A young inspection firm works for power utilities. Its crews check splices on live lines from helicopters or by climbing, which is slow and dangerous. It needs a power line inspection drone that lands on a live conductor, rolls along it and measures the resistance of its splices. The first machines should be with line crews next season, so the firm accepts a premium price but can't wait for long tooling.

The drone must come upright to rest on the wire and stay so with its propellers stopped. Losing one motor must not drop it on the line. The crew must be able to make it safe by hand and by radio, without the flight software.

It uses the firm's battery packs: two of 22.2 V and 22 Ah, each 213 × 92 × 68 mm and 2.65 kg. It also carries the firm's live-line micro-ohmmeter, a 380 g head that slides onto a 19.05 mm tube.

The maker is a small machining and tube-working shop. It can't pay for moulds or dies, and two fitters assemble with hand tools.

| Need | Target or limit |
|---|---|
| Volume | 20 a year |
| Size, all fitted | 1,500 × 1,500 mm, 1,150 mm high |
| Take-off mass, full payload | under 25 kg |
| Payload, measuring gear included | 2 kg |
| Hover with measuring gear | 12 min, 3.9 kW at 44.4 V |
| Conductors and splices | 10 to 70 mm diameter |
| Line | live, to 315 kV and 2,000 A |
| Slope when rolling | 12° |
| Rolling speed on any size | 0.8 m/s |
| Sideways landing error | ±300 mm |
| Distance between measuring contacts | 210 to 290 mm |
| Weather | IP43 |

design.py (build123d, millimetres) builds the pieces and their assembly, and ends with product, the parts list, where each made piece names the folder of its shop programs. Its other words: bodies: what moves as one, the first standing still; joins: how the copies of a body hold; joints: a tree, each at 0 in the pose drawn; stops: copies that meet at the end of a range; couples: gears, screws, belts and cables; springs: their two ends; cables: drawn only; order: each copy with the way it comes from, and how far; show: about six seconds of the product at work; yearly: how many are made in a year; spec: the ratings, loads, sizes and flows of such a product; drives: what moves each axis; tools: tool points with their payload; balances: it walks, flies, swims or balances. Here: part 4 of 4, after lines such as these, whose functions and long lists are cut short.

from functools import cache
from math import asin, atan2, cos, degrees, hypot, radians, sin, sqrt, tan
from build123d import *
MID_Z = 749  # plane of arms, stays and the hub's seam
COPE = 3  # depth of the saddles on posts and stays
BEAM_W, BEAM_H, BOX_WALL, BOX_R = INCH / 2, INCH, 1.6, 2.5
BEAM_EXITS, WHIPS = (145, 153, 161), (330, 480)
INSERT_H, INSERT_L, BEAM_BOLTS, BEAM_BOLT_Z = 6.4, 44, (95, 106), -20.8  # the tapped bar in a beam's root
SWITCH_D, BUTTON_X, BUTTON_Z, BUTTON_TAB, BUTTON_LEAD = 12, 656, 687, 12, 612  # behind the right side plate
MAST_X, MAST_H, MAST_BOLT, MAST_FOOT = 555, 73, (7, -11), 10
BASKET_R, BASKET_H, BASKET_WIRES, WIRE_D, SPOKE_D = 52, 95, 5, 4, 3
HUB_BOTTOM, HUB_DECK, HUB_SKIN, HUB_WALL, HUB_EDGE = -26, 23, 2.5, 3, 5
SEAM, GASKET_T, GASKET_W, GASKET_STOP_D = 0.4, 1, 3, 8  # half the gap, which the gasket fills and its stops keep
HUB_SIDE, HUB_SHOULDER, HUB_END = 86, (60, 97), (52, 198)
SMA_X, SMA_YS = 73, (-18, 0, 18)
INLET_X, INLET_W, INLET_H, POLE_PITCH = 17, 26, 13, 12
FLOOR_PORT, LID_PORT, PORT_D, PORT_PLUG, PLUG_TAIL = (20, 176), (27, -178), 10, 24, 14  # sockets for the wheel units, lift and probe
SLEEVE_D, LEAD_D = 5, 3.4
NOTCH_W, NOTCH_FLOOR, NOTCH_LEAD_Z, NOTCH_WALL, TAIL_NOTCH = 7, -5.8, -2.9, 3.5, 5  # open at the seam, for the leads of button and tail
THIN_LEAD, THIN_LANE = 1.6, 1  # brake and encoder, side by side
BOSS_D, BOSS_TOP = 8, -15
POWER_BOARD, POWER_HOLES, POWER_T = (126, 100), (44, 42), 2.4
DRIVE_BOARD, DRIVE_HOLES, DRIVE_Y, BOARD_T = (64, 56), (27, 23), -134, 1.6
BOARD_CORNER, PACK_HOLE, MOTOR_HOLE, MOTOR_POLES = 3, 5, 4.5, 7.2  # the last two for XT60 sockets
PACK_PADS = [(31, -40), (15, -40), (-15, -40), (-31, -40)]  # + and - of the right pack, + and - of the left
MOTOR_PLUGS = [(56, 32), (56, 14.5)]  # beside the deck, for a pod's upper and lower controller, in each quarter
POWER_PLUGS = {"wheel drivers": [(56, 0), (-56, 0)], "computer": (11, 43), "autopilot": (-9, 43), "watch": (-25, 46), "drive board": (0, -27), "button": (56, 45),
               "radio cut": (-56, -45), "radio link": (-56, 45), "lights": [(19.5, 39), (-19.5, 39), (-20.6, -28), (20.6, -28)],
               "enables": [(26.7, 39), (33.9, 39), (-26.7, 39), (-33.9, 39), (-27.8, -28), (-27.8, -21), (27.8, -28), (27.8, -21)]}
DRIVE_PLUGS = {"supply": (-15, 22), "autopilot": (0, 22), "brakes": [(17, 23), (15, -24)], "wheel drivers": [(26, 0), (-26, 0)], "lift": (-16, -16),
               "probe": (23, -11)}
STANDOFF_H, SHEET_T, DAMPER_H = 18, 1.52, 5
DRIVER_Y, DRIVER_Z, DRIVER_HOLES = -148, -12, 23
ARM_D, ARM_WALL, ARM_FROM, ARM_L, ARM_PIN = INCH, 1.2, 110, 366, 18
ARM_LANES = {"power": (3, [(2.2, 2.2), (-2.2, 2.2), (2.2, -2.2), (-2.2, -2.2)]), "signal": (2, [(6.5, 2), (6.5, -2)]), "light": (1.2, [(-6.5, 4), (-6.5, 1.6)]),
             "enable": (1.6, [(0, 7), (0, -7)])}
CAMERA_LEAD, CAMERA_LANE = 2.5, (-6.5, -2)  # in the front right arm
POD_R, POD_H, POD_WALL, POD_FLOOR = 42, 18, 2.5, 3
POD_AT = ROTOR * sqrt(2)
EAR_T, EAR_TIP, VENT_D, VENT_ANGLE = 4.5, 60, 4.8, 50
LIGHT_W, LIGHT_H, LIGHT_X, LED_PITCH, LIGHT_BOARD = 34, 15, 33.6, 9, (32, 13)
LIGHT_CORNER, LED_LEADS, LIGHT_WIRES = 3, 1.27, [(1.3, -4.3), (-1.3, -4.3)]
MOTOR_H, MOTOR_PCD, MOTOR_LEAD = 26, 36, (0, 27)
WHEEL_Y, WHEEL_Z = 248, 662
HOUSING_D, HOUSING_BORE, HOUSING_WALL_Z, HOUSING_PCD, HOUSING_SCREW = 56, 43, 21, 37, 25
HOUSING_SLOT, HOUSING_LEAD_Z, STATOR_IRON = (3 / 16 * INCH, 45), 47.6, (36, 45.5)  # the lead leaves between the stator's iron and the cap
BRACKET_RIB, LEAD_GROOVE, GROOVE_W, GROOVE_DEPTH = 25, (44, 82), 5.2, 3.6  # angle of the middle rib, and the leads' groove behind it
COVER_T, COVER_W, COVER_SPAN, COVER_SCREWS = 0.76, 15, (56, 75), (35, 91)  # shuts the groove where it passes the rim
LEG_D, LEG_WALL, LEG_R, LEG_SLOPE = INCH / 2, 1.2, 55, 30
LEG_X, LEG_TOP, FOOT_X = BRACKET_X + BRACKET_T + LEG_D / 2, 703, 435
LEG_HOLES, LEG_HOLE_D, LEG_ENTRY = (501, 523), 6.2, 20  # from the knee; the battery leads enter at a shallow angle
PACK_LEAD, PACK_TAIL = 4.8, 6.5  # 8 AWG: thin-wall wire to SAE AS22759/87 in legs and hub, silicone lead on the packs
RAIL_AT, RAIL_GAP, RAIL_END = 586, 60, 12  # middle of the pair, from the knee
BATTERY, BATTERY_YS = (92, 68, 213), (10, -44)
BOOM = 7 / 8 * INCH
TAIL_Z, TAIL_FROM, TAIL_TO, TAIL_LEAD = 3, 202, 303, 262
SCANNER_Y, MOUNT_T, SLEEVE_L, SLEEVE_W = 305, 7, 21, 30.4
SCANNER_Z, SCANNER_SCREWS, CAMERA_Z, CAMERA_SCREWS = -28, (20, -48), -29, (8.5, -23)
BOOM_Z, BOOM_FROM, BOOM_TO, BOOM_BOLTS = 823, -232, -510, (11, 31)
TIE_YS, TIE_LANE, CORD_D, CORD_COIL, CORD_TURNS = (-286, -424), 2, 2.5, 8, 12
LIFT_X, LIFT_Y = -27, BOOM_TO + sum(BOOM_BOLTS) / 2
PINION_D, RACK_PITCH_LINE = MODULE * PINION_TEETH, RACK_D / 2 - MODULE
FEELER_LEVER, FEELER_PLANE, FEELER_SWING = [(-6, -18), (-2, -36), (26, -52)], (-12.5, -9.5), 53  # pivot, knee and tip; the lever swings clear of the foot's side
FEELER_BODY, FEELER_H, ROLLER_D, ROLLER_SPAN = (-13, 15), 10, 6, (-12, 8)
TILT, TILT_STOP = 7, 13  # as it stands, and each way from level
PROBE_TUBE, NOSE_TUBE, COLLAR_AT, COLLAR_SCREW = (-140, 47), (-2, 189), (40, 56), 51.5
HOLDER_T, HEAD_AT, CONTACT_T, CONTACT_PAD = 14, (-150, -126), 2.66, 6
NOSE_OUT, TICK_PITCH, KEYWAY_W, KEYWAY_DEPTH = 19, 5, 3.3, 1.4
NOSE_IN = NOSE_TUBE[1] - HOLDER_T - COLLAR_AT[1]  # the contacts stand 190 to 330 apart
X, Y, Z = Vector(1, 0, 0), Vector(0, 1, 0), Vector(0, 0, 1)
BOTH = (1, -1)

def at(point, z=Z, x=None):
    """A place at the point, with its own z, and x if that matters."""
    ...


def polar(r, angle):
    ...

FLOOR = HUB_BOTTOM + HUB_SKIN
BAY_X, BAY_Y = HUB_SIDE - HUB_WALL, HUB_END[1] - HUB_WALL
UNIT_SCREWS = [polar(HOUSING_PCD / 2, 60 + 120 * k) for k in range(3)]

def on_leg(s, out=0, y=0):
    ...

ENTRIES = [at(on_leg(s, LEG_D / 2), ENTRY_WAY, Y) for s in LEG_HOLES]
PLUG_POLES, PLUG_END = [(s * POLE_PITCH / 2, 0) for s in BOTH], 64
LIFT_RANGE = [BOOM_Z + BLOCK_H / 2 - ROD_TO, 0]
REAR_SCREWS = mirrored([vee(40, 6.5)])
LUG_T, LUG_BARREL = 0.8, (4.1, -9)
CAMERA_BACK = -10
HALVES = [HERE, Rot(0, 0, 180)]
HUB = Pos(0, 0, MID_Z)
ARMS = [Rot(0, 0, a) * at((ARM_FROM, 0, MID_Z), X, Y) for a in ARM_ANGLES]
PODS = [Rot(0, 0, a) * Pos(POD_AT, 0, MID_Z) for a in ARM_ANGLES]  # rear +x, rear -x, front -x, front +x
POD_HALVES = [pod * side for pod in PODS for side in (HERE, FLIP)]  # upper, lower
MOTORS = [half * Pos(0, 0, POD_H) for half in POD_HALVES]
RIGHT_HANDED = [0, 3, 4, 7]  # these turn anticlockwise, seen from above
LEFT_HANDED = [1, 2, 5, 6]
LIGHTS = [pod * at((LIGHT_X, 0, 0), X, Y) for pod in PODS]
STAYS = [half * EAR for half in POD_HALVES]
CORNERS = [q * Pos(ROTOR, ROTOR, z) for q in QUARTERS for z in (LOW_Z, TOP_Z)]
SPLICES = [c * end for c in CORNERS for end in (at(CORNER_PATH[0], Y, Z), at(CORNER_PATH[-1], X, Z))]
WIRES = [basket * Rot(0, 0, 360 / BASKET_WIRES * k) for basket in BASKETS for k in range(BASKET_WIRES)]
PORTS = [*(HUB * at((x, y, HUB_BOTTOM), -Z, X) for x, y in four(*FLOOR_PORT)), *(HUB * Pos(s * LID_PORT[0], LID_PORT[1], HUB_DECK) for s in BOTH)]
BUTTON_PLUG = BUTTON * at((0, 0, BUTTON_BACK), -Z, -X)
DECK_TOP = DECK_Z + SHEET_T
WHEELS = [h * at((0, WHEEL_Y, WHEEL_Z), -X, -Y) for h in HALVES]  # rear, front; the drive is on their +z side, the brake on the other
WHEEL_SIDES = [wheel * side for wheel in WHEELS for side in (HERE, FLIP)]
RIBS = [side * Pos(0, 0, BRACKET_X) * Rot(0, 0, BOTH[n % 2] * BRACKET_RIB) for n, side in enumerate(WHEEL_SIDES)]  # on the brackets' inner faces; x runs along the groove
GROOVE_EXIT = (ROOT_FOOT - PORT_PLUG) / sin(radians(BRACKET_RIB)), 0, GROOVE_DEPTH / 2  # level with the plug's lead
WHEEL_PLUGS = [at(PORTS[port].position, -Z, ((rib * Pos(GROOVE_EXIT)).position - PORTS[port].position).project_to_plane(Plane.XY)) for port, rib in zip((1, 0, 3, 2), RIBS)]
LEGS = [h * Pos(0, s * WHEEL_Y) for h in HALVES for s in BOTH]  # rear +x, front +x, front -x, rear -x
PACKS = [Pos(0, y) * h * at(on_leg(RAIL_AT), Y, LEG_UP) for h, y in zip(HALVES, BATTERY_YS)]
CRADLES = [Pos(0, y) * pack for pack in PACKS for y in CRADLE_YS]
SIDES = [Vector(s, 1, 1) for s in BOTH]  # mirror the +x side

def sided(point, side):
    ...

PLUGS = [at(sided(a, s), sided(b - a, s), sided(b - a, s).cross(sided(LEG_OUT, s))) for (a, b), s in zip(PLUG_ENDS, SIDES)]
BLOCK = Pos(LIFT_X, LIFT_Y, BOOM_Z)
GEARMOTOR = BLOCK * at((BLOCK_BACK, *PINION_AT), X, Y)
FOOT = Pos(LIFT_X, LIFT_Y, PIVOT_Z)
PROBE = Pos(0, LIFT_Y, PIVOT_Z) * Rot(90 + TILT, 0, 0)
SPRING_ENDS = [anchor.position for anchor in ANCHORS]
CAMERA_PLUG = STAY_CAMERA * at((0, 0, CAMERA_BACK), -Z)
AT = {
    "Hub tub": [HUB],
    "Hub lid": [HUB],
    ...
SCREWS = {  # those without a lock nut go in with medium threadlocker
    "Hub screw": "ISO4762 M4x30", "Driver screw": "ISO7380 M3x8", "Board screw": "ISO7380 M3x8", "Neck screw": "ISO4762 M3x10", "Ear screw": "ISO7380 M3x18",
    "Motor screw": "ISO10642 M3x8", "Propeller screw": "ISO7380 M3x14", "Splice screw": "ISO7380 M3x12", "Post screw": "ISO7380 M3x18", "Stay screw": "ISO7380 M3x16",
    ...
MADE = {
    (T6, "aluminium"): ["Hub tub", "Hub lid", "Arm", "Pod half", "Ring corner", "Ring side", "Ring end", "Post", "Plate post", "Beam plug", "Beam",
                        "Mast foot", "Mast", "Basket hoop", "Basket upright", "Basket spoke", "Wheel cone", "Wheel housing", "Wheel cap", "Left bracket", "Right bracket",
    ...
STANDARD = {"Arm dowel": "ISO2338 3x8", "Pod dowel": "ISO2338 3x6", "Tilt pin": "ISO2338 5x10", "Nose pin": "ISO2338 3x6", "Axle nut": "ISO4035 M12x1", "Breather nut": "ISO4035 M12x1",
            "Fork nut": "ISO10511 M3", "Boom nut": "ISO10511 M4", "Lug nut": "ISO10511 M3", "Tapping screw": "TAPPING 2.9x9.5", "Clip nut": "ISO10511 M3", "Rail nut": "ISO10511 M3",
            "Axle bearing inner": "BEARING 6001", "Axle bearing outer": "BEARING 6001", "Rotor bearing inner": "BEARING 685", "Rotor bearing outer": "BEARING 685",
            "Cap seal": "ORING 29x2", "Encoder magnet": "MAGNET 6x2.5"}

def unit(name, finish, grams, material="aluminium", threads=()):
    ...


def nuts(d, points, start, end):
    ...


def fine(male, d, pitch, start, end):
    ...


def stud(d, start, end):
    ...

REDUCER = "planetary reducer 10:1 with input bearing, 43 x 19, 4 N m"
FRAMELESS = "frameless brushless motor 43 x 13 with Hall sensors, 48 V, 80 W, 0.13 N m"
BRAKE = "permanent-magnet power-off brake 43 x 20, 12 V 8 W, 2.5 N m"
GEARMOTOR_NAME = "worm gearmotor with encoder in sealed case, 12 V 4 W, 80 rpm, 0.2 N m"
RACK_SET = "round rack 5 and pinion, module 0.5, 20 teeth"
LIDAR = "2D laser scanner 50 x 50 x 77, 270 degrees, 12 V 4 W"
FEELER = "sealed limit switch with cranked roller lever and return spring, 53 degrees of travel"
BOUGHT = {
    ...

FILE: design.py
    "Damper": unit("silicone vibration damper 10 x 5, self-adhesive", "blue rubber", 0.5, "silicone"),
    "Standoff": unit("hexagon standoff M3 x 18, male and female", "brass", 3.5, "brass", stud(3, 0, -8) + nuts(3, [(0, 0)], STANDOFF_H, STANDOFF_H - 7)),
    "Computer": unit("vision computer with heat sink, 12 V 15 W", "dark grey paint", 170),
    "Data radio": unit("encrypted data radio module 25 Mbit/s, 12 V 5 W", "aluminium", 50),
    "GNSS receiver": unit("two-antenna RTK GNSS receiver module, 5 V 1 W", "aluminium", 20),
    "Control receiver": unit("radio control receiver with two switched outputs, 5 V 0.5 W", "black plastic", 12, "plastic"),
    "Wheel driver": unit("brushless servo drive 48 V, 10 A peak, CAN", "dark grey paint", 24, threads=nuts(3, [(0, s * DRIVER_HOLES) for s in BOTH], 0, -7)),
    "Key": unit("parallel key DIN 6885 A 4 x 4 x 14", "stainless steel", 1.6, "stainless steel"),
    "Gasket stop": unit("precision spacer washer 4.5 x 8 x 0.8, thickness within 0.03", "stainless steel", 0.2, "stainless steel"),
    "Shim": unit("support washer 12 x 17 x 1.5", "stainless steel", 1.3, "stainless steel"),
    "Reducer case": unit(REDUCER, "steel", 60, "steel", nuts(2.5, UNIT_SCREWS, 21, 27.5)),
    "Reducer bearing": unit(REDUCER, "steel", 2.7, "steel"),
    "Reducer carrier": unit(REDUCER, "steel", 36, "steel"),
    "Reducer sun": unit(REDUCER, "steel", 3, "steel"),
    "Wheel stator": unit(FRAMELESS, "copper", 62, "copper"),
    "Wheel rotor": unit(FRAMELESS, "steel", 14, "steel"),
    "Brake body": unit(BRAKE, "blackened steel", 105, "steel", nuts(2.5, UNIT_SCREWS, 21, 28)),
    "Brake disc": unit(BRAKE, "brown plastic", 14, "steel"),
    "Encoder": unit("magnetic encoder module 14 bit, 5 V", "green plastic", 3, "plastic"),
    "Earthing brush": unit("carbon earthing brush in a sprung press-in holder", "brass", 1, "brass"),
    "Scanner": unit(LIDAR, "black plastic", 100, threads=nuts(3, [(s * SCANNER_SCREWS[0], SCANNER_SCREWS[1] - SCANNER_Z) for s in BOTH], MOUNT_T, MOUNT_T + 7)),
    "Scanner window": unit(LIDAR, "#701414 plastic", 30, "plastic"),
    "Landing camera": unit("camera 1280 x 1024, 5 V 1 W", "black plastic", 20),
    "Probe camera": unit("bullet camera 720p with a keyed socket M10, 5 V 1 W", "black plastic", 18, threads=fine(True, PORT_D, 0.75, CAMERA_BACK - 2, CAMERA_BACK - 8)),
    "Bush": unit("PTFE-lined wrapped bush 1/4 x 5/16 x 3/8 inch", "steel", 1.2, "steel"),
    "Lift gearmotor": unit(GEARMOTOR_NAME, "light grey paint", 95),
    "Lift output": unit(GEARMOTOR_NAME, "steel", 5, "steel"),
    "Rack": unit(RACK_SET, "stainless steel", 28, "stainless steel"),
    "Pinion": unit(RACK_SET, "brass", 6, "brass"),
    "Feeler": unit(FEELER, "black plastic", 10, "plastic"),
    "Feeler lever": unit(FEELER, "black paint", 8),
    "Shoulder screw": unit("shoulder screw 6 x 18, M5", "stainless steel", 8, "stainless steel", stud(5, -18, -25)),
    "Thrust washer": unit("PTFE washer 6.4 x 12 x 0.5", "white plastic", 0.1, "PTFE"),
    "Saddle anchor": unit("grooved pin with neck DIN 1469 3 x 16", "stainless steel", 0.8, "stainless steel"),
    "Foot anchor": unit("grooved pin with neck DIN 1469 4 x 30", "stainless steel", 2.9, "stainless steel"),
    "Contact lug": unit("crimp ring terminal M3, tinned copper, bent 90 degrees", "tin", 0.4, "copper"),
    "Probe head": unit("live-line micro-ohmmeter with open-jaw current sensor, 3000 A, isolated serial port and supply, 12 V 1 W", "#1560b0 plastic", 380, "plastic",
                       nuts(3, REAR_SCREWS, HEAD_AT[1] + CONTACT_PAD, HEAD_AT[1] + CONTACT_PAD - 8)),
}
PIECES = {
    **{name: {"folder": name.lower().replace(" ", "_"), "material": material, "finish": finish} for (material, finish), names in MADE.items() for name in names},
    **{name: {"bought": size} for name, size in STANDARD.items()},
    **{name: {"bought": size, "finish": "stainless steel"} for name, size in SCREWS.items()},  # A2 stainless
    **BOUGHT,
}


def one(name, k=0):
    return f"{name}-{k + 1}"


def every(name, ks=None):
    return [one(name, k) for k in (range(len(AT[name])) if ks is None else ks)]


def share(name, k, among):
    """The k-th of so many equal shares of a piece's copies."""
    count = len(AT[name]) // among
    return range(k * count, (k + 1) * count)


def xyz(v):
    return [round(c, 4) for c in Vector(v)]


def way_of(place, local=Z):
    return (place * Pos(local)).position - place.position


PROPELLERS = {k: one(name, n) for name, ks in (("Right-hand propeller", RIGHT_HANDED), ("Left-hand propeller", LEFT_HANDED)) for n, k in enumerate(ks)}
ROTORS = [f"{pod} {level} rotor" for pod in ("rear right", "rear left", "front left", "front right") for level in ("upper", "lower")]
ENDS, HANDS = ("rear", "front"), ("right", "left")
BODIES = {
    "frame": ["Hub tub-1"],
    **{name: [one("Motor bell", k), PROPELLERS[k], one("Propeller plate", k), *every("Propeller screw", share("Propeller screw", k, 8))] for k, name in enumerate(ROTORS)},
    **{f"{end} wheel": [c for name in ("Wheel cone", "Tread ring", "Axle", "Key", "Shim", "Axle nut", "Axle bearing inner", "Reducer carrier", "Brake disc", "Encoder magnet")
                        for c in every(name, share(name, k, 2))] for k, end in enumerate(ENDS)},
    **{f"{end} motor": [one(name, k) for name in ("Rotor shaft", "Wheel rotor", "Reducer sun", "Rotor bearing inner")] for k, end in enumerate(ENDS)},
    **{f"{side} plug": [one("Battery plug", k), one("Battery socket", k)] for k, side in enumerate(HANDS)},
    "pinion": ["Lift output-1", "Pinion-1"],
    "slide": [c for name in ("Slide foot", "Rack", "Guide rod", "Top bar", "Top screw", "Foot screw", "Feeler", "Feeler screw", "Thrust washer", "Foot anchor") for c in every(name)],
    "feeler": ["Feeler lever-1"],
    "probe": [c for name in ("Probe saddle", "Shoulder screw", "Tilt pin", "Saddle anchor", "Saddle screw", "Probe tube", "Collar", "Nose pin", "Collar set screw", "Probe head",
                             "Rear contact", "Contact screw") for c in every(name)],
    "nose": [c for name in ("Nose tube", "Contact holder", "Front contact", "Contact lug", "Lug screw", "Lug nut", "Tapping screw") for c in every(name)],
}

TILT_RANGE = [-TILT_STOP - TILT, TILT_STOP - TILT]
JOINTS = [
    *[{"name": name, "type": "hinge", "on": "frame", "moves": name, "at": xyz(motor.position), "axis": [0, 0, 1]} for name, motor in zip(ROTORS, MOTORS)],
    *[{"name": f"{end} {part}", "type": "hinge", "on": "frame", "moves": f"{end} {part}", "at": xyz(wheel.position), "axis": [1, 0, 0]}
      for end, wheel in zip(ENDS, WHEELS) for part in ("wheel", "motor")],
    {"name": "probe lift", "type": "slide", "on": "frame", "moves": "slide", "at": xyz(BLOCK.position), "axis": [0, 0, 1], "range": LIFT_RANGE},
    {"name": "pinion", "type": "hinge", "on": "frame", "moves": "pinion", "at": xyz(GEARMOTOR.position), "axis": [1, 0, 0]},
    {"name": "probe tilt", "type": "hinge", "on": "slide", "moves": "probe", "at": xyz(PROBE.position), "axis": [1, 0, 0], "range": TILT_RANGE,
     "after": {"probe lift": -40}},  # the two forks lock it when it is raised; below them its spring holds it nose down until the conductor levels it
    {"name": "feeler", "type": "hinge", "on": "slide", "moves": "feeler", "at": xyz((FOOT * Pos(0, *FEELER_LEVER[0])).position), "axis": [1, 0, 0], "range": [0, FEELER_SWING],
     "holds_by": "load"},
    {"name": "probe length", "type": "slide", "on": "probe", "moves": "nose", "at": xyz(PROBE.position), "axis": xyz(way_of(PROBE)), "range": [-NOSE_IN, NOSE_OUT],
     "holds_by": ["Collar set screw-1", "Nose tube-1"]},
    *[{"name": f"{side} plug", "type": "hinge", "on": "frame", "moves": f"{side} plug", "at": xyz(plug.position), "axis": xyz(way_of(plug)), "range": [-15, 15], "slack": True}
      for side, plug in zip(HANDS, PLUGS)],
]
STOPS = [
    {"joint": "probe lift", "at": LIFT_RANGE[0], "between": ["Top bar-1", "Guide block-1"]},
    {"joint": "probe lift", "at": LIFT_RANGE[1], "between": ["Probe tube-1", "Parking fork-1"]},
    *[{"joint": "probe tilt", "at": end, "between": ["Tilt pin-1", "Slide foot-1"]} for end in TILT_RANGE],
    {"joint": "probe length", "at": -NOSE_IN, "between": ["Contact holder-1", "Collar-1"]},
    {"joint": "probe length", "at": NOSE_OUT, "between": ["Nose pin-1", "Nose tube-1"]},
]
COUPLES = [
    *[{"follows": f"{end} motor", "drive": f"{end} wheel", "ratio": 10, "between": [one("Reducer sun", k), one("Reducer carrier", k)], "unit": True} for k, end in enumerate(ENDS)],
    {"follows": "pinion", "drive": "probe lift", "ratio": -degrees(2 / PINION_D), "between": ["Pinion-1", "Rack-1"], "unit": True},
]
DRIVES = [
    *[{"joint": name, "by": [one("Motor stator", k), one("Motor bell", k)], "rated": 1.2, "peak": 2, "speed": 37200} for k, name in enumerate(ROTORS)],
    *[{"joint": f"{end} wheel", "by": [one("Wheel stator", k), one("Wheel rotor", k)], "rated": 1.15, "peak": 3.4, "speed": 3200, "brake": True} for k, end in enumerate(ENDS)],
    {"joint": "probe lift", "by": ["Lift gearmotor-1", "Lift output-1"], "rated": 36, "peak": 40, "speed": 40, "brake": True},
]


def pairs(a, b, how, ks=None):
    """Joins each copy of a to the copy of b that carries it."""
    return [[one(a, k), one(b, k * len(AT[b]) // len(AT[a]) if ks is None else ks[k]), how] for k in range(len(AT[a]))]


def ring_at(splice):
    """The side, end or arch into which a splice is bonded."""
    p = splice.position
    if abs(p.X) > abs(p.Y):
        return one("Ring side", 2 * (p.X < 0) + (p.Z > MID_Z))
    return one("Ring end" if p.Z > MID_Z else "Ring arch", int(p.Y < 0))


GASKETS = {"Side gasket-1": (0, 3), "Side gasket-2": (1, 2), "End gasket-1": (6, 7), "Tail gasket-1": (4, 5, 8, 9)}  # and the stops in their eyes
LEG_NAMES = ["Rear leg-1", "Front leg-1", "Front leg-2", "Rear leg-2"]
LAMPS = [every(name, share(name, k, 2)) for name, k in (("Green lamp", 0), ("Red lamp", 0), ("Red lamp", 1), ("Green lamp", 1))]
# Welds are TIG. Glue is epoxy, silver-filled in cage and masts so that all metal is bonded.
JOINS = [
    *pairs("Arm dowel", "Hub tub", "press"), *pairs("Pod dowel", "Pod half", "press"), *pairs("Tilt pin", "Probe saddle", "press"), *pairs("Nose pin", "Collar", "press"),
    *pairs("Saddle anchor", "Probe saddle", "press"), *pairs("Foot anchor", "Slide foot", "press"),
    *[[one("SMA socket", k), "Hub tub-1" if k < 6 else one("Beam", (k - 6) // 2), "press"] for k in range(10)],
    *[[one("Cable sleeve", k), wall, "press"] for k, wall in enumerate([*["Beam-1"] * 3, *["Beam-2"] * 3, "Beam-1", "Tail boom-1"])], ["Cable sleeve-9", "Pod half-7", "clamp"],
    *pairs("Notch sleeve", "Hub tub", "glue"), *pairs("Beam insert", "Beam", "glue"),
    *[[stop, strip, "glue"] for strip, ks in GASKETS.items() for stop in every("Gasket stop", ks)],
    *pairs("Housing sleeve", "Wheel housing", "glue", (0, 2)), *pairs("Twin sleeve", "Wheel housing", "glue", (1, 3)),
    *pairs("Entry cowl", "Front leg", "glue"), *pairs("Leg grommet", "Front leg", "press"), *pairs("Long leg grommet", "Front leg", "press"),
    *pairs("Arm seal", "Arm", "press", range(3)), ["Camera arm seal-1", "Arm-4", "press"],
    *pairs("Leg bush", "Front leg", "press"), *pairs("Leg cap", "Rear leg", "press"),
    *pairs("Data radio", "Hub tub", "glue"), *pairs("Damper", "Avionics deck", "glue"), *pairs("Damper", "Autopilot", "glue"),
    *pairs("GNSS receiver", "Avionics deck", "glue"), *pairs("Control receiver", "Avionics deck", "glue"),
    *pairs("Arm", "Hub tub", "clamp"), *pairs("Pod half", "Arm", "clamp"),
    *pairs("Light board", "Light bezel", "glue"), *pairs("Light bezel", "Pod half", "glue", (1, 3, 5, 7)),
    *[[lamp, one("Light board", k), "solder"] for k, lamps in enumerate(LAMPS) for lamp in lamps],
    *[[one("Splice", k), ring_at(splice), "glue"] for k, splice in enumerate(SPLICES)],
    *pairs("Plate post", "Side plate", "weld"), *pairs("Beam plug", "Side plate", "weld"), *pairs("Button tab", "Side plate", "weld"),
    *pairs("Mast", "Mast foot", "glue"), *pairs("Ground plate", "Mast", "weld"), *pairs("Basket spoke", "Ground plate", "weld"),
    *[[one(name, k), one("Basket hoop", k // BASKET_WIRES * 2 + top), "weld"] for name, top in (("Basket spoke", 0), ("Basket upright", 0), ("Basket upright", 1)) for k in range(len(WIRES))],
    *pairs("Wheel stator", "Wheel housing", "glue", (0, 2)), *pairs("Wheel rotor", "Rotor shaft", "glue"),
    *pairs("Reducer sun", "Rotor shaft", "glue"), *pairs("Rotor bearing inner", "Rotor shaft", "press"),
    *pairs("Encoder", "Wheel cap", "glue", (1, 3)), *pairs("Axle nut", "Axle", "glue"), *pairs("Encoder magnet", "Axle", "glue"),
    *pairs("Earthing brush", "Wheel housing", "press", (1, 3)),
    *[[one(name, k), LEG_NAMES[k // 2], "glue"] for name in ("Rail socket", "Socket cap") for k in range(8)],
    *[[one("Leg clamp", k), LEG_NAMES[k // 2], "clamp"] for k in range(8)],
    *[[one(name, k), LEG_NAMES[k], "clamp"] for name in ("Left guide", "Right guide") for k in range(4)],
    *pairs("Strap", "Battery", "tie"),
    *pairs("Cradle pad", "Cradle", "glue"), *pairs("Cable tie", "Boom", "tie"), *pairs("Scanner tray", "Scanner hood", "weld"),
    *pairs("Bush", "Guide block", "press"), *pairs("Pinion", "Lift output", "glue"), *pairs("Rack", "Slide foot", "glue"),
    *pairs("Probe saddle", "Probe tube", "clamp"),
    *pairs("Collar", "Probe tube", "glue"), *pairs("Probe head", "Probe tube", "glue"), *pairs("Contact holder", "Nose tube", "glue"),
    *pairs("Probe camera", "Camera clip", "glue"), ["Camera clip-1", "Stay-7", "clamp"],
]


# ---------------------------------------------------------------- order of assembly


def bring(names, way, travel):
    return [{"put": list(names), "from": xyz(way), "travel": travel}]


def put(name, ks=None, travel=40, way=None, local=Z):
    """Steps for copies that come from a way, or each along an axis of its own."""
    ways = {}
    for k in range(len(AT[name])) if ks is None else ks:
        ways.setdefault(tuple(xyz(way_of(AT[name][k], local) if way is None else way)), []).append(one(name, k))
    return [step for way, names in ways.items() for step in bring(names, way, travel)]


def first(*names):
    return [{"put": list(names)}]


def group(name, steps, way, travel):
    return [{"group": name, "steps": steps}, *bring(["@" + name], way, travel)]


def pod_half_steps(k):
    out = way_of(MOTORS[k])
    motor = [one("Motor base", k), one("Motor stator", k), *every("Motor bearing", share("Motor bearing", k, 8)), one("Motor bell", k)]
    return [*first(one("Pod half", k)), *put("Pod dowel", [k]), *bring(motor, out, 40), *put("Motor screw", share("Motor screw", k, 8)), *put("Speed controller", [k], way=-out),
            *put("Controller screw", share("Controller screw", k, 8))]


def pod_steps(k):
    out = way_of(LIGHTS[k])
    light = [*first(one("Light board", k)), *bring(LAMPS[k], out, 20), *put("Light bezel", [k])]
    return [*pod_half_steps(2 * k + 1), *put("Arm", [k], way=Z, travel=60), *bring([(*every("Arm seal"), "Camera arm seal-1")[k]], -way_of(ARMS[k]), 40),
            *group(f"light {k + 1}", light, Z, 40), *group(f"upper pod {k + 1}", pod_half_steps(2 * k), Z, 60),
            *put("Neck screw", share("Neck screw", k, 4), 60), *put("Cable sleeve", [8] * (k == 3), 12)]

def wheel_steps(k):
    a, b, out = 2 * k, 2 * k + 1, way_of(WHEELS[k])

    def cap(side, *inside):
        return [*first(one("Wheel cap", side)), {"put": [one("Cap seal", side)], "from": xyz(way_of(WHEEL_SIDES[side])), "travel": 20}, *inside]

    def bracket(side):
        """The leads lie in its groove before the cover goes on."""
        return [*put(("Left bracket", "Right bracket")[side % 2], [k]), *put("Housing screw", share("Housing screw", side, 4)),
                *put("Lead cover", [side], way=-way_of(RIBS[side])), *put("Cover screw", share("Cover screw", side, 4))]

    rotor = [*first(one("Rotor shaft", k)), *put("Wheel rotor", [k], way=-out), *bring([one("Rotor bearing outer", k), one("Rotor bearing inner", k)], out, 20)]
    drive = [*first(one("Wheel housing", a)), *bring([one(n, k) for n in ("Reducer case", "Reducer bearing", "Reducer carrier", "Reducer sun")], out, 50), *put("Unit screw", share("Unit screw", a, 4)),
             *group(f"{ENDS[k]} motor rotor", rotor, out, 40), *put("Wheel stator", [k]), *put("Housing sleeve", [k]), *group(f"{ENDS[k]} drive cap", cap(a), out, 30)]
    brake = [*first(one("Wheel housing", b)), *put("Earthing brush", [k], way=out), *bring([one("Brake body", k), one("Brake disc", k)], -out, 50),
             *put("Unit screw", share("Unit screw", b, 4)), *put("Twin sleeve", [k]), *group(f"{ENDS[k]} brake cap", cap(b, *put("Encoder", [k], way=out)), -out, 30)]
    return [*first(one("Axle", k)), *bring([one("Axle bearing inner", a), one("Axle bearing outer", a)], -out, 80), *put("Shim", [3 * k], 80, -out), *put("Key", [k]),
            *put("Wheel cone", [a], 120, -out), *put("Tread ring", [k], 80, -out), *put("Wheel cone", [b], 80), *put("Shim", [3 * k + 1], 60),
            *bring([one("Axle bearing inner", b), one("Axle bearing outer", b)], -out, 60), *put("Shim", [3 * k + 2], 50), *put("Axle nut", [k], 50), *put("Encoder magnet", [k]),
            *group(f"{ENDS[k]} wheel drive", drive + bracket(a), out, 60), *group(f"{ENDS[k]} wheel brake", brake + bracket(b), -out, 60)]


def splices_of(ring):
    return put("Splice", [k for k, splice in enumerate(SPLICES) if ring_at(splice) == ring], 60)


def side_steps(k):
    """A pair of legs with its rails, cradles and the cage's side."""
    out, along = way_of(HALVES[k], X), way_of(HALVES[k], Y)

    def leg_steps(n):
        tees = share("Rail socket", n, 4)
        entries = [*put("Entry cowl", [k], local=Y), *put("Long leg grommet", [k], 70), *put("Leg grommet", [k]), *put("Leg bush", [k])]
        return [*first(LEG_NAMES[n]), *(entries if LEG_NAMES[n].startswith("Front") else put("Leg cap", [k])), *put("Rail socket", tees), *put("Socket cap", tees, local=-Z),
                *put("Socket screw", tees), *put("Leg eye", [n]), *put("Eye screw", [n])]

    plate = [*first(one("Side plate", k)), *put("Plate post", [2 * k], way=along), *put("Plate post", [2 * k + 1], way=-along), *put("Beam plug", [k])]
    if k == 0:
        plate += [*put("Button tab", way=-X), *put("Arming button"), *put("Button nut", travel=22)]
    return [*leg_steps(2 * k), *put("Rail", share("Rail", k, 2), way=-along), *put("Cradle", [k + 1], 500, -along), *put("Cradle", [3 * k], 500, -along),
            *put("Ring side", [2 * k], 60, -along), *group(f"leg {2 * k + 2}", leg_steps(2 * k + 1), -along, 60), *put("Rail screw", share("Rail screw", k, 2)),
            *put("Rail nut", share("Rail nut", k, 2)), *put("Cradle set screw", share("Cradle set screw", k, 2)), *group(f"side plate {k + 1}", plate, Z, 40), *put("Ring side", [2 * k + 1], way=Z),
            *put("Saddle washer", range(16 + 4 * k, 20 + 4 * k)), *put("Post screw", range(16 + 4 * k, 20 + 4 * k)),
            *splices_of(one("Ring side", 2 * k)), *splices_of(one("Ring side", 2 * k + 1)), *put("Eye set screw", share("Eye set screw", k, 2))]


def corner_steps(n):
    return put("Ring corner", [n], 60, X * (1 if CORNERS[n].position.X > 0 else -1))


def cage_steps(k):
    """The rear or the front of the cage: two corners on an end and an arch."""
    steps = [*first(one("Ring arch", k)), *splices_of(one("Ring arch", k))]
    corners = share("Ring corner", k, 2)
    for n in corners[::2]:
        steps += corner_steps(n)
    steps += put("Post", share("Post", k, 2), way=Z)
    top = [*first(one("Ring end", k)), *splices_of(one("Ring end", k))]
    for n in corners[1::2]:
        top += corner_steps(n)
    return [*steps, *group(f"{ENDS[k]} upper ring", top, Z, 40), *put("Saddle washer", range(8 * k, 8 * k + 8)), *put("Post screw", range(8 * k, 8 * k + 8))]


def stay_steps(k):
    along, aside = way_of(STAYS[k], X), way_of(STAYS[k], -Y)
    return [{"put": [one("Stay", k)], "path": [xyz(along * -(COPE + 0.3)), xyz(aside * 30)]}]


def beam_steps(k):
    return [*first(one("Beam", k)), *put("Beam insert", [k], 60, local=-Z), *put("SMA socket", (6 + 2 * k, 7 + 2 * k)), *put("Cable sleeve", [*range(3 * k, 3 + 3 * k), *[6] * (k == 0)])]


def antenna_steps(k):
    wires = share("Basket spoke", k, 2)
    return [*first(one("Mast", k)), *put("Ground plate", [k]), *put("Basket spoke", wires, way=Z), *put("Basket hoop", [2 * k]), *put("Basket upright", wires),
            *put("Basket hoop", [2 * k + 1]), *put("Mast foot", [k], way=-Z), *bring([one("GNSS base", k), one("GNSS radome", k)], Z, 120), *put("GNSS screw", share("GNSS screw", k, 2))]


FORWARD = way_of(PROBE)
HOOD_STEPS = [*first("Scanner hood-1"), *put("Scanner tray", way=-Z, travel=90)]
SCANNER_STEPS = [*first("Scanner mount-1"), *bring(["Scanner-1", "Scanner window-1"], Y, 40), *put("Scanner screw"), *put("Landing camera", way=-Z), *put("Camera screw"),
                 *group("hood", HOOD_STEPS, Y, 110), *put("Hood screw")]
TAIL_STEPS = [*first("Tail boom-1"), *put("Cable sleeve", [7], 12), *group("scanner", SCANNER_STEPS, Y, 60), *put("Sleeve set screw")]
AVIONICS_STEPS = [*first("Avionics deck-1"), *put("Damper"), *put("Autopilot"), *put("GNSS receiver"), *put("Control receiver")]
LID_STEPS = [*first("Hub lid-1"), *put("Panel socket", (4, 5)), *put("Socket nut", (4, 5)), *put("Breather"), *put("Breather nut")]
CONTACT_STEPS = [*first("Front contact-1"), *put("Lug screw"), *put("Contact lug", local=-Z), *put("Lug nut")]
NOSE_STEPS = [*first("Nose tube-1"), *put("Contact holder"), *group("front contact", CONTACT_STEPS, FORWARD, 40), *put("Tapping screw")]
SADDLE_STEPS = [*first("Probe saddle-1"), *put("Tilt pin"), *put("Saddle anchor")]
PROBE_STEPS = [*first("Probe head-1"), *put("Rear contact"), *put("Contact screw"), *put("Probe tube"), *group("saddle", SADDLE_STEPS, FORWARD, 80), *put("Saddle screw"),
               *put("Collar"), *group("nose", NOSE_STEPS, FORWARD, 80), *put("Nose pin"), *put("Collar set screw")]
SLIDE_STEPS = [*first("Slide foot-1"), *put("Foot anchor"), *put("Guide rod"), *put("Foot screw"), *put("Rack"), *bring(["Feeler-1", "Feeler lever-1"], -Z, 40), *put("Feeler screw"),
               *put("Thrust washer"), *group("probe", PROBE_STEPS, X, 120), *put("Shoulder screw"), *put("Balance spring", way=X)]
MOTOR_STEPS = [*first("Lift gearmotor-1", "Lift output-1"), *put("Pinion")]
LIFT_STEPS = [*first("Boom-1"), *put("Boom insert", local=-Z, travel=60), *group("guide block", [*first("Guide block-1"), *put("Bush")], -X, 40), *put("Block bolt"),
              *put("Parking fork", way=-Z), *put("Fork bolt"), *put("Fork nut"), *put("Front fork"), *put("Front fork screw"),
              *group("slide", SLIDE_STEPS, -Z, 220), *put("Top bar"), *put("Top screw"), *group("lift motor", MOTOR_STEPS, -X, 40), *put("Gearmotor screw")]
# Each arm, beam and leg and the tail get their leads on the bench, before the contacts are pushed into the plugs' housings. Those of arms, beams and tail then drop into the open tub with their tubes.
ORDER = [
    *first("Hub tub-1"), *put("SMA socket", range(6)), *put("Arm dowel"), *put("Panel socket", range(4)), *put("Socket nut", range(4)),
    *put("Wheel driver", way=Z, travel=60), *put("Driver screw"),
    *put("Computer"), *put("Data radio"), *put("Drive board"), *put("Board screw", range(8)), *put("Power board"), *put("Battery inlet"), *put("Standoff"),
    *[step for k in range(4) for step in group(f"pod {k + 1}", pod_steps(k), Z, 120)],
    *[step for k in range(2) for step in group(f"beam {k + 1}", beam_steps(k), Z, 60)], *put("Beam bolt"), *group("tail", TAIL_STEPS, Z, 100), *put("Notch sleeve", way=Z),
    *group("avionics", AVIONICS_STEPS, Z, 60), *put("Board screw", range(8, 12)),  # the power board's leads are plugged in before the deck goes on
    *[step for n, (strip, ks) in enumerate(GASKETS.items()) for step in group(f"gasket {n + 1}", [*first(strip), *put("Gasket stop", ks)], Z, 40)],
    *group("lid", LID_STEPS, Z, 80), *put("Hub screw", travel=60), *put("Dog screw", way=-Z), *put("SMA plug"),  # the lid's two pigtails are plugged in while it is held above the tub
    *[step for k in range(2) for step in group(f"{ENDS[k]} wheel unit", wheel_steps(k), -Z, 80)], *put("Bracket bolt"),
    *[step for k in range(4) for step in bring([one("Antenna plug", k), one("Radio antenna", k)], -Z, 40)],
    *group("probe lift", LIFT_STEPS, Z, 250), *put("Boom plate", way=Z, travel=80), *put("Boom bolt"), *put("Boom nut"),
    *put("Lead plug", (0, 1)), *put("Angled plug", range(4), 8), {"put": every("Cable tie"), "in_place": "tied"},
    *[step for k in range(2) for step in group(f"side {k + 1}", side_steps(k), way_of(HALVES[k], X), 700)], *put("Beam screw"), *put("Angled plug", [4], 8),
    *put("Leg clamp", local=X), *put("Clamp screw"), *put("Left guide"), *put("Right guide", local=-Z), *put("Guide nut"), *put("Guide bolt"),
    *[step for k in range(2) for step in group(f"{ENDS[k]} cage", cage_steps(k), way_of(HALVES[k], Y), 300)], *put("Splice screw"),
    *[step for k in (0, 1, 2, 3, 4, 5, 7) for step in stay_steps(k)],
    {"group": "camera stay", "steps": [*first("Stay-7"), *put("Camera clip", travel=140), *put("Clip screw"), *put("Clip nut"), *put("Probe camera", local=Y)]},
    {**stay_steps(6)[0], "put": ["@camera stay"]}, *put("Ear screw"), *put("Stay screw"), *put("Lead plug", [2]),
    *[step for k in range(2) for step in group(f"antenna {k + 1}", antenna_steps(k), Z, 120)], *put("Mast bolt"),
    *put("Cradle pad", local=Y), *put("Battery", local=Y, travel=100),
    *[step for k in range(4) for step in bring([one("Strap", k), *every("Strap hook", share("Strap hook", k, 4))], way_of(CRADLES[k], Y), 100)], *put("Hook screw"),
    *[step for k in range(2) for step in bring([one("Battery plug", k), one("Battery socket", k)], way_of(PACKS[k], Y), 60)],
    *[step for k in range(8) for step in bring([PROPELLERS[k]], way_of(MOTORS[k]), 40)], *put("Propeller plate"), *put("Propeller screw"),
]


# ---------------------------------------------------------------- cables


def lead(d, finish, *corners, on=("frame",)):
    """A cable along straights that bends at the corners; on names each corner's body, the last for all that follow."""
    points, through = [Vector(c) for c in corners], []
    ways = [(b - a).normalized() for a, b in zip(points, points[1:])]
    halves = [0, *(max(tan(radians(a.get_angle(b)) / 2), 0.15) for a, b in zip(ways, ways[1:])), 0]
    room = [(b - a).length / max(s + t, 1e-6) for a, b, s, t in zip(points, points[1:], halves, halves[1:])]
    for k, p in enumerate(points):
        body = on[min(k, len(on) - 1)]
        if k in (0, len(ways)):
            through.append((body, p, ways[min(k, len(ways) - 1)]))
        else:
            back = halves[k] * min(0.97 * room[k - 1], 0.97 * room[k], 6 * d)
            through += [(body, p - ways[k - 1] * back, ways[k - 1]), (body, p + ways[k] * back, ways[k])]
    kept = [through[0], *(b for a, b in zip(through, through[1:-1]) if (b[1] - a[1]).length > 1.5 and (b[1] - through[-1][1]).length > 1.5), through[-1]]
    return {"d": d, "finish": finish, "through": [[body, xyz(p), xyz(way)] for body, p, way in kept]}


def within(place, *points):
    return [(place * Pos(p)).position for p in points]


def hub(*points):
    return within(HUB, *points)


RED, BLACK, GREY = "red rubber", "black rubber", "grey rubber"
POWER_TOP, DRIVE_TOP = BOSS_TOP + POWER_T, BOSS_TOP + BOARD_T


def from_power(plug, z=-2):
    """A lead's first corners: up out of a plug on the power board."""
    return [(*plug, POWER_TOP), (*plug, z)]


def to_drive(plug, z=-2):
    """A lead's last corners: down into a plug on the drive board."""
    return [(plug[0], plug[1] + DRIVE_Y, z), (plug[0], plug[1] + DRIVE_Y, DRIVE_TOP)]


def coil(start, end, r, quarters, bodies):
    """The points of a coiled lead, a quarter turn apart; each half goes with one of the two bodies."""
    rise = (end - start.position).length / quarters
    return [[bodies[2 * k > quarters], xyz(within(start, (*polar(r, 90 * k), k * rise))[0]), xyz(way_of(start, Vector(*polar(r, 90 * k + 90), rise / radians(90)).normalized()))]
            for k in range(quarters + 1)]


def battery_leads(k):
    side, pack, body, cables = SIDES[k], PACKS[k], f"{HANDS[k]} plug", []
    for pole, (colour, s) in enumerate(((RED, 1), (BLACK, -1))):
        contact = sorted(PLUG_POLES, key=lambda p: -(PLUGS[k] * Pos(*p)).position.Z)[pole]
        before, plug, socket, behind = within(PLUGS[k], *[(*contact, z) for z in (-22, 16, 28, PLUG_END + 30)])
        y, top = pack.position.Y - 60 + 12 * s, RAIL_AT - BATTERY[0] / 2
        arch = [on_leg(top, 58 + 8 * s, y), on_leg(top - 27 - 5 * s, 62 + 8 * s, y), on_leg(top - 27 - 5 * s, 66 + 5 * s, pack.position.Y - BATTERY[2] / 2 - 10)]
        cables.append(lead(PACK_TAIL, colour, *[sided(p, side) for p in arch], before, plug, on=(*["frame"] * 3, body)))
        lane, x, z = s * (PACK_LEAD / 2 + 0.05), INLET_X + POLE_PITCH / 2 * s * side.X, -SEAM - INLET_H / 2
        entry = within(LEGS[1] * ENTRIES[pole], (0, 0, (56, 42)[pole]), (0, 0, (lane - LEG_D / 2) / sin(radians(LEG_ENTRY))))
        twist = [on_leg(run, *polar(lane, angle)) - Y * WHEEL_Y for run, angle in ((450, 0), (340, 45), (230, 90), (0, 90))]
        run = [*[Vector(entry[0].X + 4, behind.Y, entry[0].Z - 4)] * k, *entry, *twist, Vector(LEG_X, lane - WHEEL_Y, MID_Z + 2 + 3 * s),
               Vector(x, -WHEEL_Y - 10 + 4 * s, MID_Z + z + 7 * (k > pole)), Vector(x, -HUB_END[1] - 24, MID_Z + z)]
        cables.append(lead(PACK_LEAD, colour, socket, behind, *[sided(p, side) for p in run], on=(body, body, "frame")))
        pad = PACK_PADS[2 * k + pole]
        cables.append(lead(PACK_LEAD, colour, *hub((x * side.X, -BAY_Y + 9, z), (x * side.X, -176, z), (pad[0], -130, 6), (pad[0], -75, 6), (pad[0], -52, 1), (*pad, POWER_TOP))))
    return cables


def arm_end(k, lane):
    """Where a lane of an arm comes out in the hub."""
    return within(PODS[k], (ARM_FROM - 16 - POD_AT, *lane))


def pod_leads(k):
    pod, cables = PODS[k], []
    sx, sy = (1 if c > 0 else -1 for c in (pod.position.X, pod.position.Y))

    def to_plug(x, y, z):
        """In front, the leads pass outside those of the packs."""
        return hub((sx * 40, sy * 62, z), (x, 50, z) if sy > 0 else (sx * 38, -34 + 1.5 * z, z), *from_power((x, y), z)[::-1])

    for level, up in enumerate(BOTH):
        d, lanes = ARM_LANES["power"]
        for pole, colour in enumerate((RED, BLACK)):
            n, (x, y) = 2 * level + pole, MOTOR_PLUGS[level]
            y = sy * y + sx * BOTH[pole] * MOTOR_POLES / 2
            cables.append(lead(d, colour, *within(pod, (4, lanes[n][0], 7 * up), (-12, *lanes[n])), *arm_end(k, lanes[n]),
                               *hub((sx * (x + 3 - d * n), sy * 50, 19), (sx * x, y, 19), (sx * x, y, POWER_TOP))))
        d, lanes = ARM_LANES["signal"]
        cables.append(lead(d, GREY, *within(pod, (16, 7, 7 * up), (2, *lanes[level])), *arm_end(k, lanes[level]),
                           *hub((sx * 46, sy * 56, 14), (sx * (8 + 5 * level), sy * 44, 16), (sx * (8 + 5 * level), sy * 28, 16))))
        d, lanes = ARM_LANES["enable"]
        cables.append(lead(d, GREY, *within(pod, (-18, 0, 9 * up), (-32, *lanes[level])), *arm_end(k, lanes[level]), *to_plug(*POWER_PLUGS["enables"][2 * k + level], 1 + 2 * level)))
        cables.append(lead(4, BLACK, *within(POD_HALVES[2 * k + level], (0, 15, 9), (0, MOTOR_LEAD[1] + 1, 9), (*MOTOR_LEAD, POD_H + 9))))
    d, lanes = ARM_LANES["light"]
    x, y = POWER_PLUGS["lights"][k]
    for colour, pad, lane, pin in zip((RED, BLACK), LIGHT_WIRES, lanes, (-1, 1)):
        cables.append(lead(d, colour, *within(pod, (LIGHT_X - BOARD_T, *pad), (24, *pad), (12, *lane)), *arm_end(k, lane), *to_plug(x + pin, y, pin - 2)))
    return cables


def wheel_lead(n, d, lane, *start):
    """From a housing along the bracket's groove, under its cover, and straight into its plug under the hub."""
    rib, (r, _, z) = RIBS[n], GROOVE_EXIT
    groove = within(rib, (LEAD_GROOVE[0], lane, -3), (COVER_SPAN[0] - 4, lane, z), (COVER_SPAN[1] - 2, lane, z), (r, lane, z))
    tail, = within(WHEEL_PLUGS[n], (PLUG_TAIL, 0, PORT_PLUG))
    return lead(d, BLACK, *within(WHEEL_SIDES[n], *start, (HOUSING_D / 2, lane, HOUSING_LEAD_Z), (38, lane, HOUSING_LEAD_Z)), *groove, tail + way_of(rib, Y) * lane)


def pigtail(port, d, *run):
    """From the back of a panel socket to its board."""
    return lead(d, BLACK, *within(PORTS[port], (0, 0, -7), (0, 0, -7 - 3 * d)), *hub(*run))


def aft_run(s, lane):
    """Past the computer and under the power board."""
    return [(s * (42 + lane), 158, -8), (s * (45 + lane), 90, -10), (s * (51 + lane), 62, FLOOR + 3), (s * (51 + lane), -58, FLOOR + 3), (s * (42 + lane), -95, -8)]


def service_loop(s):
    """Lies above the drive board, and lets the lid come 180 off the tub with its pigtails plugged in."""
    return [(s * 38, -150, 14), (s * 43, -72, 14), (s * 22, -72, 14)]


WHEEL_LEADS = [
    *[wheel_lead(n, LEAD_D, 0, (19, 0, HOUSING_LEAD_Z)) for n in (0, 2)],
    *[wheel_lead(n, THIN_LEAD, THIN_LANE, (9, THIN_LANE, 41), (16, THIN_LANE, HOUSING_LEAD_Z)) for n in (1, 3)],
    *[wheel_lead(n, THIN_LEAD, -THIN_LANE, (12, -THIN_LANE, 48.5), (18, -THIN_LANE, HOUSING_LEAD_Z)) for n in (1, 3)],
    pigtail(1, LEAD_D, *aft_run(-1, 1), (-48, -121, -9)), pigtail(3, LEAD_D, (30, -158, -9), (42, -150, -9)),  # motors
    pigtail(0, THIN_LEAD, *aft_run(1, 0), *to_drive(DRIVE_PLUGS["brakes"][0])), pigtail(2, THIN_LEAD, (-6, -167, -12), *to_drive(DRIVE_PLUGS["brakes"][1], 0)),  # brakes
    pigtail(0, THIN_LEAD, *aft_run(1, 2), (-30, -102, -5), (-46, -121, -6)), pigtail(2, THIN_LEAD, (20, -167, -14), (41, -166, -14)),  # encoders
]


def antenna_leads(k):
    half, cables = HALVES[k] * HUB, []
    starts = [[(MAST_X, 0, BEAM_H / 2 + MAST_H), (MAST_X, 0, 16), (MAST_X, 0, 6.5)], *([(x, 0, 5 - BEAM_H / 2), (x, 0, z)] for x, z in zip(WHIPS[::-1], (3.8, 0.8)))]
    for start, x, y in zip(starts, BEAM_EXITS, SMA_YS):
        cables.append(lead(2.5, BLACK, *within(half, *start, (x, 0, start[-1][2]), (x, 0, -30), (SMA_X + 24, y, -70), (SMA_X, y, -70), (SMA_X, y, HUB_BOTTOM - 20))))
    return cables


def socket_lead(s, y, *rest):
    return lead(2.5, BLACK, *hub((s * SMA_X, y, HUB_BOTTOM + 5), (s * SMA_X, y, rest[0][2]), *rest))


def boom_run(s, d, tie):
    """From a plug on the lid along the front boom, up to a tie."""
    x, y, top = s * LID_PORT[0], LID_PORT[1], HUB_DECK + PORT_PLUG
    return [*hub((x, y, top), (x, y, top + 18)), (s * 20, -228, 846), *[(s * TIE_LANE, v, BOOM_Z + (BOOM + d) / 2 + 0.1) for v in (TIE_YS[0] + 16, TIE_YS[tie] - 16)]]


def probe_cord():
    """Retractile from the second tie on, so that it lies taut beside the boom, far from the propellers, and follows the lift"""
    start, (end, gland) = Vector(LIFT_X, TIE_YS[1] - 6, BOOM_Z), within(PROBE, (LIFT_X, 0, HEAD_AT[1] + 16), (LIFT_X, 0, HEAD_AT[1]))
    x, top = start.X + CORD_COIL, BOOM_Z + BOOM / 2 + CORD_D
    cord = lead(CORD_D, BLACK, *boom_run(1, CORD_D, 1), (TIE_LANE, start.Y - 24, top), (x, start.Y - 24, top), (x, start.Y - 5, top), (x, start.Y - 2, BOOM_Z + 4))
    cord["through"] += [*coil(at(start, end - start, (end - start).cross(Z)), end, CORD_COIL, 4 * CORD_TURNS, ("frame", "probe")), ["probe", xyz(gland), xyz(-FORWARD)]]
    return cord


MODULE_Z, PILOT_Z = DECK_TOP + 4, DECK_TOP + DAMPER_H + 5
BEAM_LANE = BEAM_W / 2 - BOX_WALL - LEAD_D / 2 - 0.1, NOTCH_LEAD_Z
HUB_LEADS = [
    socket_lead(1, -18, (66, -3.5, MODULE_Z + 1), (48, -3.5, MODULE_Z + 1)), socket_lead(-1, 18, (-66, 3.5, 17), (-44, 3.5, 17), (-38, 38, 17), (38, 40, MODULE_Z), (38, 25, MODULE_Z)),
    socket_lead(1, 0, (68, -40, -13), (62, -72, -13), (31, -76, -17)), socket_lead(1, 18, (69, 0, -9), (68, -60, -9), (50, -84, -10), (31, -84, -17)),
    socket_lead(-1, 0, (-48, 0, MODULE_Z + 1)), socket_lead(-1, -18, (-66, -3.5, MODULE_Z + 1), (-48, -3.5, MODULE_Z + 1)),
    lead(2, GREY, *hub((38, -25, MODULE_Z), (38, -36, MODULE_Z), (18, -38, PILOT_Z), (18, -28, PILOT_Z))),  # GNSS receiver to autopilot
    lead(2, GREY, *hub((-38, -20, MODULE_Z), (-38, -36, MODULE_Z), (-18, -38, PILOT_Z), (-18, -28, PILOT_Z))),  # control receiver to autopilot
    lead(THIN_LEAD, GREY, *hub((-44, -20, MODULE_Z), (-44, -45, MODULE_Z), *from_power(POWER_PLUGS["radio cut"], MODULE_Z)[::-1])),  # the radio's cut
    lead(THIN_LEAD, GREY, *hub((-44, 20, MODULE_Z), (-44, 33, MODULE_Z), *from_power(POWER_PLUGS["radio link"], MODULE_Z)[::-1])),  # its link output
    lead(2, GREY, *hub(*from_power(POWER_PLUGS["watch"], PILOT_Z - 4), (-19, 36, PILOT_Z - 3), (-19, 28, PILOT_Z - 3))),  # the autopilot's watch on the stop circuit
    lead(3, GREY, *hub((0, 28, PILOT_Z), (0, 44, PILOT_Z), (0, 58, -5), (0, 72, -5))),  # autopilot to computer
    lead(3, GREY, *hub((0, -28, PILOT_Z), *to_drive(DRIVE_PLUGS["autopilot"], PILOT_Z))),  # autopilot to drive board
    lead(2, RED, *hub(*from_power(POWER_PLUGS["autopilot"], PILOT_Z), (-8, 28, PILOT_Z))),  # both 5 V supplies to the autopilot
    lead(3, RED, *hub(*from_power(POWER_PLUGS["computer"]), (10, 72, -2))),  # 12 V to the computer
    lead(3, RED, *hub(*from_power(POWER_PLUGS["drive board"], 2), (0, -70, 2), *to_drive(DRIVE_PLUGS["supply"], 2))),  # 12 V, plain and armed, to the drive board
    lead(3, GREY, *hub((-31, 80, -5), (-56, 74, -5), (-67, 50, -11), (-67, -64, -11), (-31, -76, -17))),  # computer to data radio, with 12 V
    *[lead(3, RED, *hub(*from_power(plug, 8), (s * 68, 0, 8), (s * 65, -45, -3), (s * 52, -95, -12), (s * 50, -121, -16)))
      for s, plug in zip(BOTH, POWER_PLUGS["wheel drivers"])],  # 44 V to the wheel drivers
    *[lead(2, GREY, *hub((s * 44, -134, -5), *to_drive(plug, -5))) for s, plug in zip(BOTH, DRIVE_PLUGS["wheel drivers"])],  # CAN and enable to the wheel drivers
    lead(LEAD_D, BLACK, *within(BUTTON_PLUG, (PLUG_TAIL, 0, PORT_PLUG), (BUTTON_X - BUTTON_LEAD, 0, PORT_PLUG)),
         *hub((BUTTON_LEAD, 0, 8), (BUTTON_LEAD - 20, 0, 8), (MAST_X + 18, *BEAM_LANE), (BEAM_EXITS[0] - 10, *BEAM_LANE), (BEAM_BOLTS[1], 0, NOTCH_LEAD_Z), (BAY_X, 0, NOTCH_LEAD_Z),
              (69, 0, NOTCH_LEAD_Z), (69, 26, NOTCH_LEAD_Z), (69, 45, 7), *from_power(POWER_PLUGS["button"], 7)[::-1])),  # arming button, through the right beam
]
SENSOR_LEADS = [
    lead(LEAD_D, BLACK, *hub((10, 156, -4), *[(TAIL_NOTCH, y, NOTCH_LEAD_Z) for y in (180, 214)], (3, 240, TAIL_Z), (3, 330, TAIL_Z + 2), (3, 342, 0))),  # scanner
    lead(LEAD_D, BLACK, *hub((-10, 156, -4), *[(-TAIL_NOTCH, y, NOTCH_LEAD_Z) for y in (180, 214)], (-2, 235, 9), *[(0, TAIL_LEAD, z) for z in (9, -4, -26)],
                             (0, SCANNER_Y - 20, -26))),  # landing camera
    lead(CAMERA_LEAD, BLACK, *within(CAMERA_PLUG, (0, 0, PORT_PLUG), (0, 0, PORT_PLUG + 12)), (372, -500, 780), *within(PODS[3], (*polar(85, -VENT_ANGLE), 0), (*polar(14, -VENT_ANGLE), 0), (-10, *CAMERA_LANE)),
         *arm_end(3, CAMERA_LANE), *hub((65, -45, -17), (65, 60, -17), (31, 92, -6))),  # probe camera
    pigtail(5, LEAD_D, *service_loop(-1), (-22, -130, 14), *to_drive(DRIVE_PLUGS["lift"], 14)), pigtail(4, LEAD_D, *service_loop(1), *to_drive(DRIVE_PLUGS["probe"], 14)),
    lead(LEAD_D, BLACK, *boom_run(-1, LEAD_D, 0), (-50, -410, 868), *within(GEARMOTOR, (44, 38, -12), (29, 38, -12))),  # lift
    probe_cord(),
    lead(2, BLACK, *within(FOOT, *[(0, FEELER_BODY[1] + y, FEELER_LEVER[0][1]) for y in (5, 14)], (0, 29, 0), (-6, 58, 0), (-14, 84, -20)),
         *within(PROBE, (-45, -15, HEAD_AT[1] + 16), (-45, -15, HEAD_AT[1])), on=(*["slide"] * 5, "probe")),  # feeler
    {"d": 1.6, "finish": RED, "through": coil(PROBE * Pos(0, 0, PROBE_TUBE[0] + 6), *within(PROBE, (0, 0, NOSE_TUBE[1] + LUG_BARREL[1])), LUG_BARREL[0], 41, ("probe", "nose"))},  # front contact
]

# Supply and wiring
# 44.4 V: 88 A in hover, 161 A with all rotors at rated torque, 268 A at their peak for 10 s. Two 6S packs, each through plugs of 150 A (300 A for 10 s), in series through a 175 A fuse
#   on the power board. The packs' own leads are 8 AWG silicone, 6.5 across. In the front legs and the hub they are 8 AWG thin-wall wire to SAE AS22759/87 (PTFE and polyimide, 260 C,
#   4.8 across at most), which runs at 92 C in hover, bears 147 A without end and 161 A for 3 minutes; the autopilot keeps the controllers' summed current under these.
#   Rotor motors: a 40 A speed controller each in its pod, on an XT60 plug and a 50 A fuse of its own, with a 2.5 mm2 pair, a CAN lead from the autopilot and an enable lead through the arm;
#   three phases through the pod's floor.
#   Wheel motors: a 10 A servo drive each on the hub's front walls, on a switched and fused pair; phases and Hall sensors, and the axle encoder, along the brackets' covered grooves
#   to plugs under the hub.
# 12 V, 5 A: fused converter on the power board. Each light, the computer (with data radio and scanner) and the drive board have a fuse of their own. The rotors need none of it.
#   Drive board: a switch for each brake, the bridge of the lift gearmotor, and clamped inputs for its encoder, the feeler and the probe head (screened leads along the front boom).
#   Its armed 12 V carries 1.7 A (0.67 A a brake, and the lift's 0.36 A) behind a 3 A fuse; a TVS array clamps the CAN bus at each of its three plugs.
# 5 V, 3 A: fused converter on the power board, and a second one behind the 12 V rail, for the autopilot's two inputs; it feeds both receivers. The cameras take 5 V from the computer.
# Stop: nothing runs without current, so a loose plug or a broken core is safe. The pressed arming button passes both 5 V rails, each through a contact of its own, and the radio's cut
#   breaks them, without autopilot or CAN. What is left (RUN) feeds each speed controller's enable input, and so its gate drivers, through a resistor and a plug of its own.
#   In flight the autopilot's heartbeat keeps RUN if the button's lead is lost; it can't start it, nor outvote the cut. The released button's contacts change over and put each 5 V on a
#   release line of its own; on the power board either line blocks the heartbeat, without software. The autopilot reads both contacts, both release lines and RUN, before the button
#   is pressed and after, and won't arm unless the release lines are live only before, and the contacts and RUN only after.
#   The wheels' 44 V, their enable and the 12 V of lift and brakes need RUN and the receiver's link output: button, cut or a lost link stops them, and the brakes close.
# Bonding: each board's ground meets the hub at one plated screw hole, and the leads' screens end on the panel sockets.
CABLES = [*(c for k in range(2) for c in battery_leads(k) + antenna_leads(k)), *(c for k in range(4) for c in pod_leads(k)), *WHEEL_LEADS, *HUB_LEADS, *SENSOR_LEADS]

product = {
    "name": "LineDrone power line inspection drone",
    "yearly": 20,
    "pieces": PIECES,
    "bodies": BODIES,
    "joins": JOINS,
    "joints": JOINTS,
    "stops": STOPS,
    "couples": COUPLES,
    "springs": [{"copy": "Balance spring-1", "from": ["probe", xyz(SPRING_ENDS[0])], "to": ["slide", xyz(SPRING_ENDS[1])]}],
    "drives": DRIVES,
    "tools": [{"on": "Slide foot-1", "at": xyz(FOOT.position), "payload_kg": 2}],
    "balances": True,
    "cables": CABLES,
    "order": ORDER,
    "show": [
        {"move": {"probe length": -40}, "seconds": 0.4},
        {"move": {name: 1440 if k in RIGHT_HANDED else -1440 for k, name in enumerate(ROTORS)}, "seconds": 2},
        {"move": {"front wheel": 720, "rear wheel": 720}, "seconds": 1.5},
        {"move": {"probe lift": -13, "probe tilt": TILT_RANGE[1]}, "seconds": 0.2},
        {"move": {"probe lift": -64}, "seconds": 0.5},
        {"move": {"probe lift": -106, "probe tilt": -TILT, "feeler": 37}, "seconds": 0.6},  # on a conductor of 30
        {"move": {"probe lift": -64, "probe tilt": TILT_RANGE[1], "feeler": 0}, "seconds": 0.4},
        {"move": {"probe lift": -13}, "seconds": 0.4},
        {"move": {"probe lift": 0, "probe tilt": 0}, "seconds": 0.2},
        {"move": {"front wheel": 1080, "rear wheel": 1080}, "seconds": 0.7},
    ],
    "spec": {"grams": 21400, "size": [1350, 1350, None], "volts": 44.4, "watts": 3900, "ip": 43, "run_hours": 0.2},
}
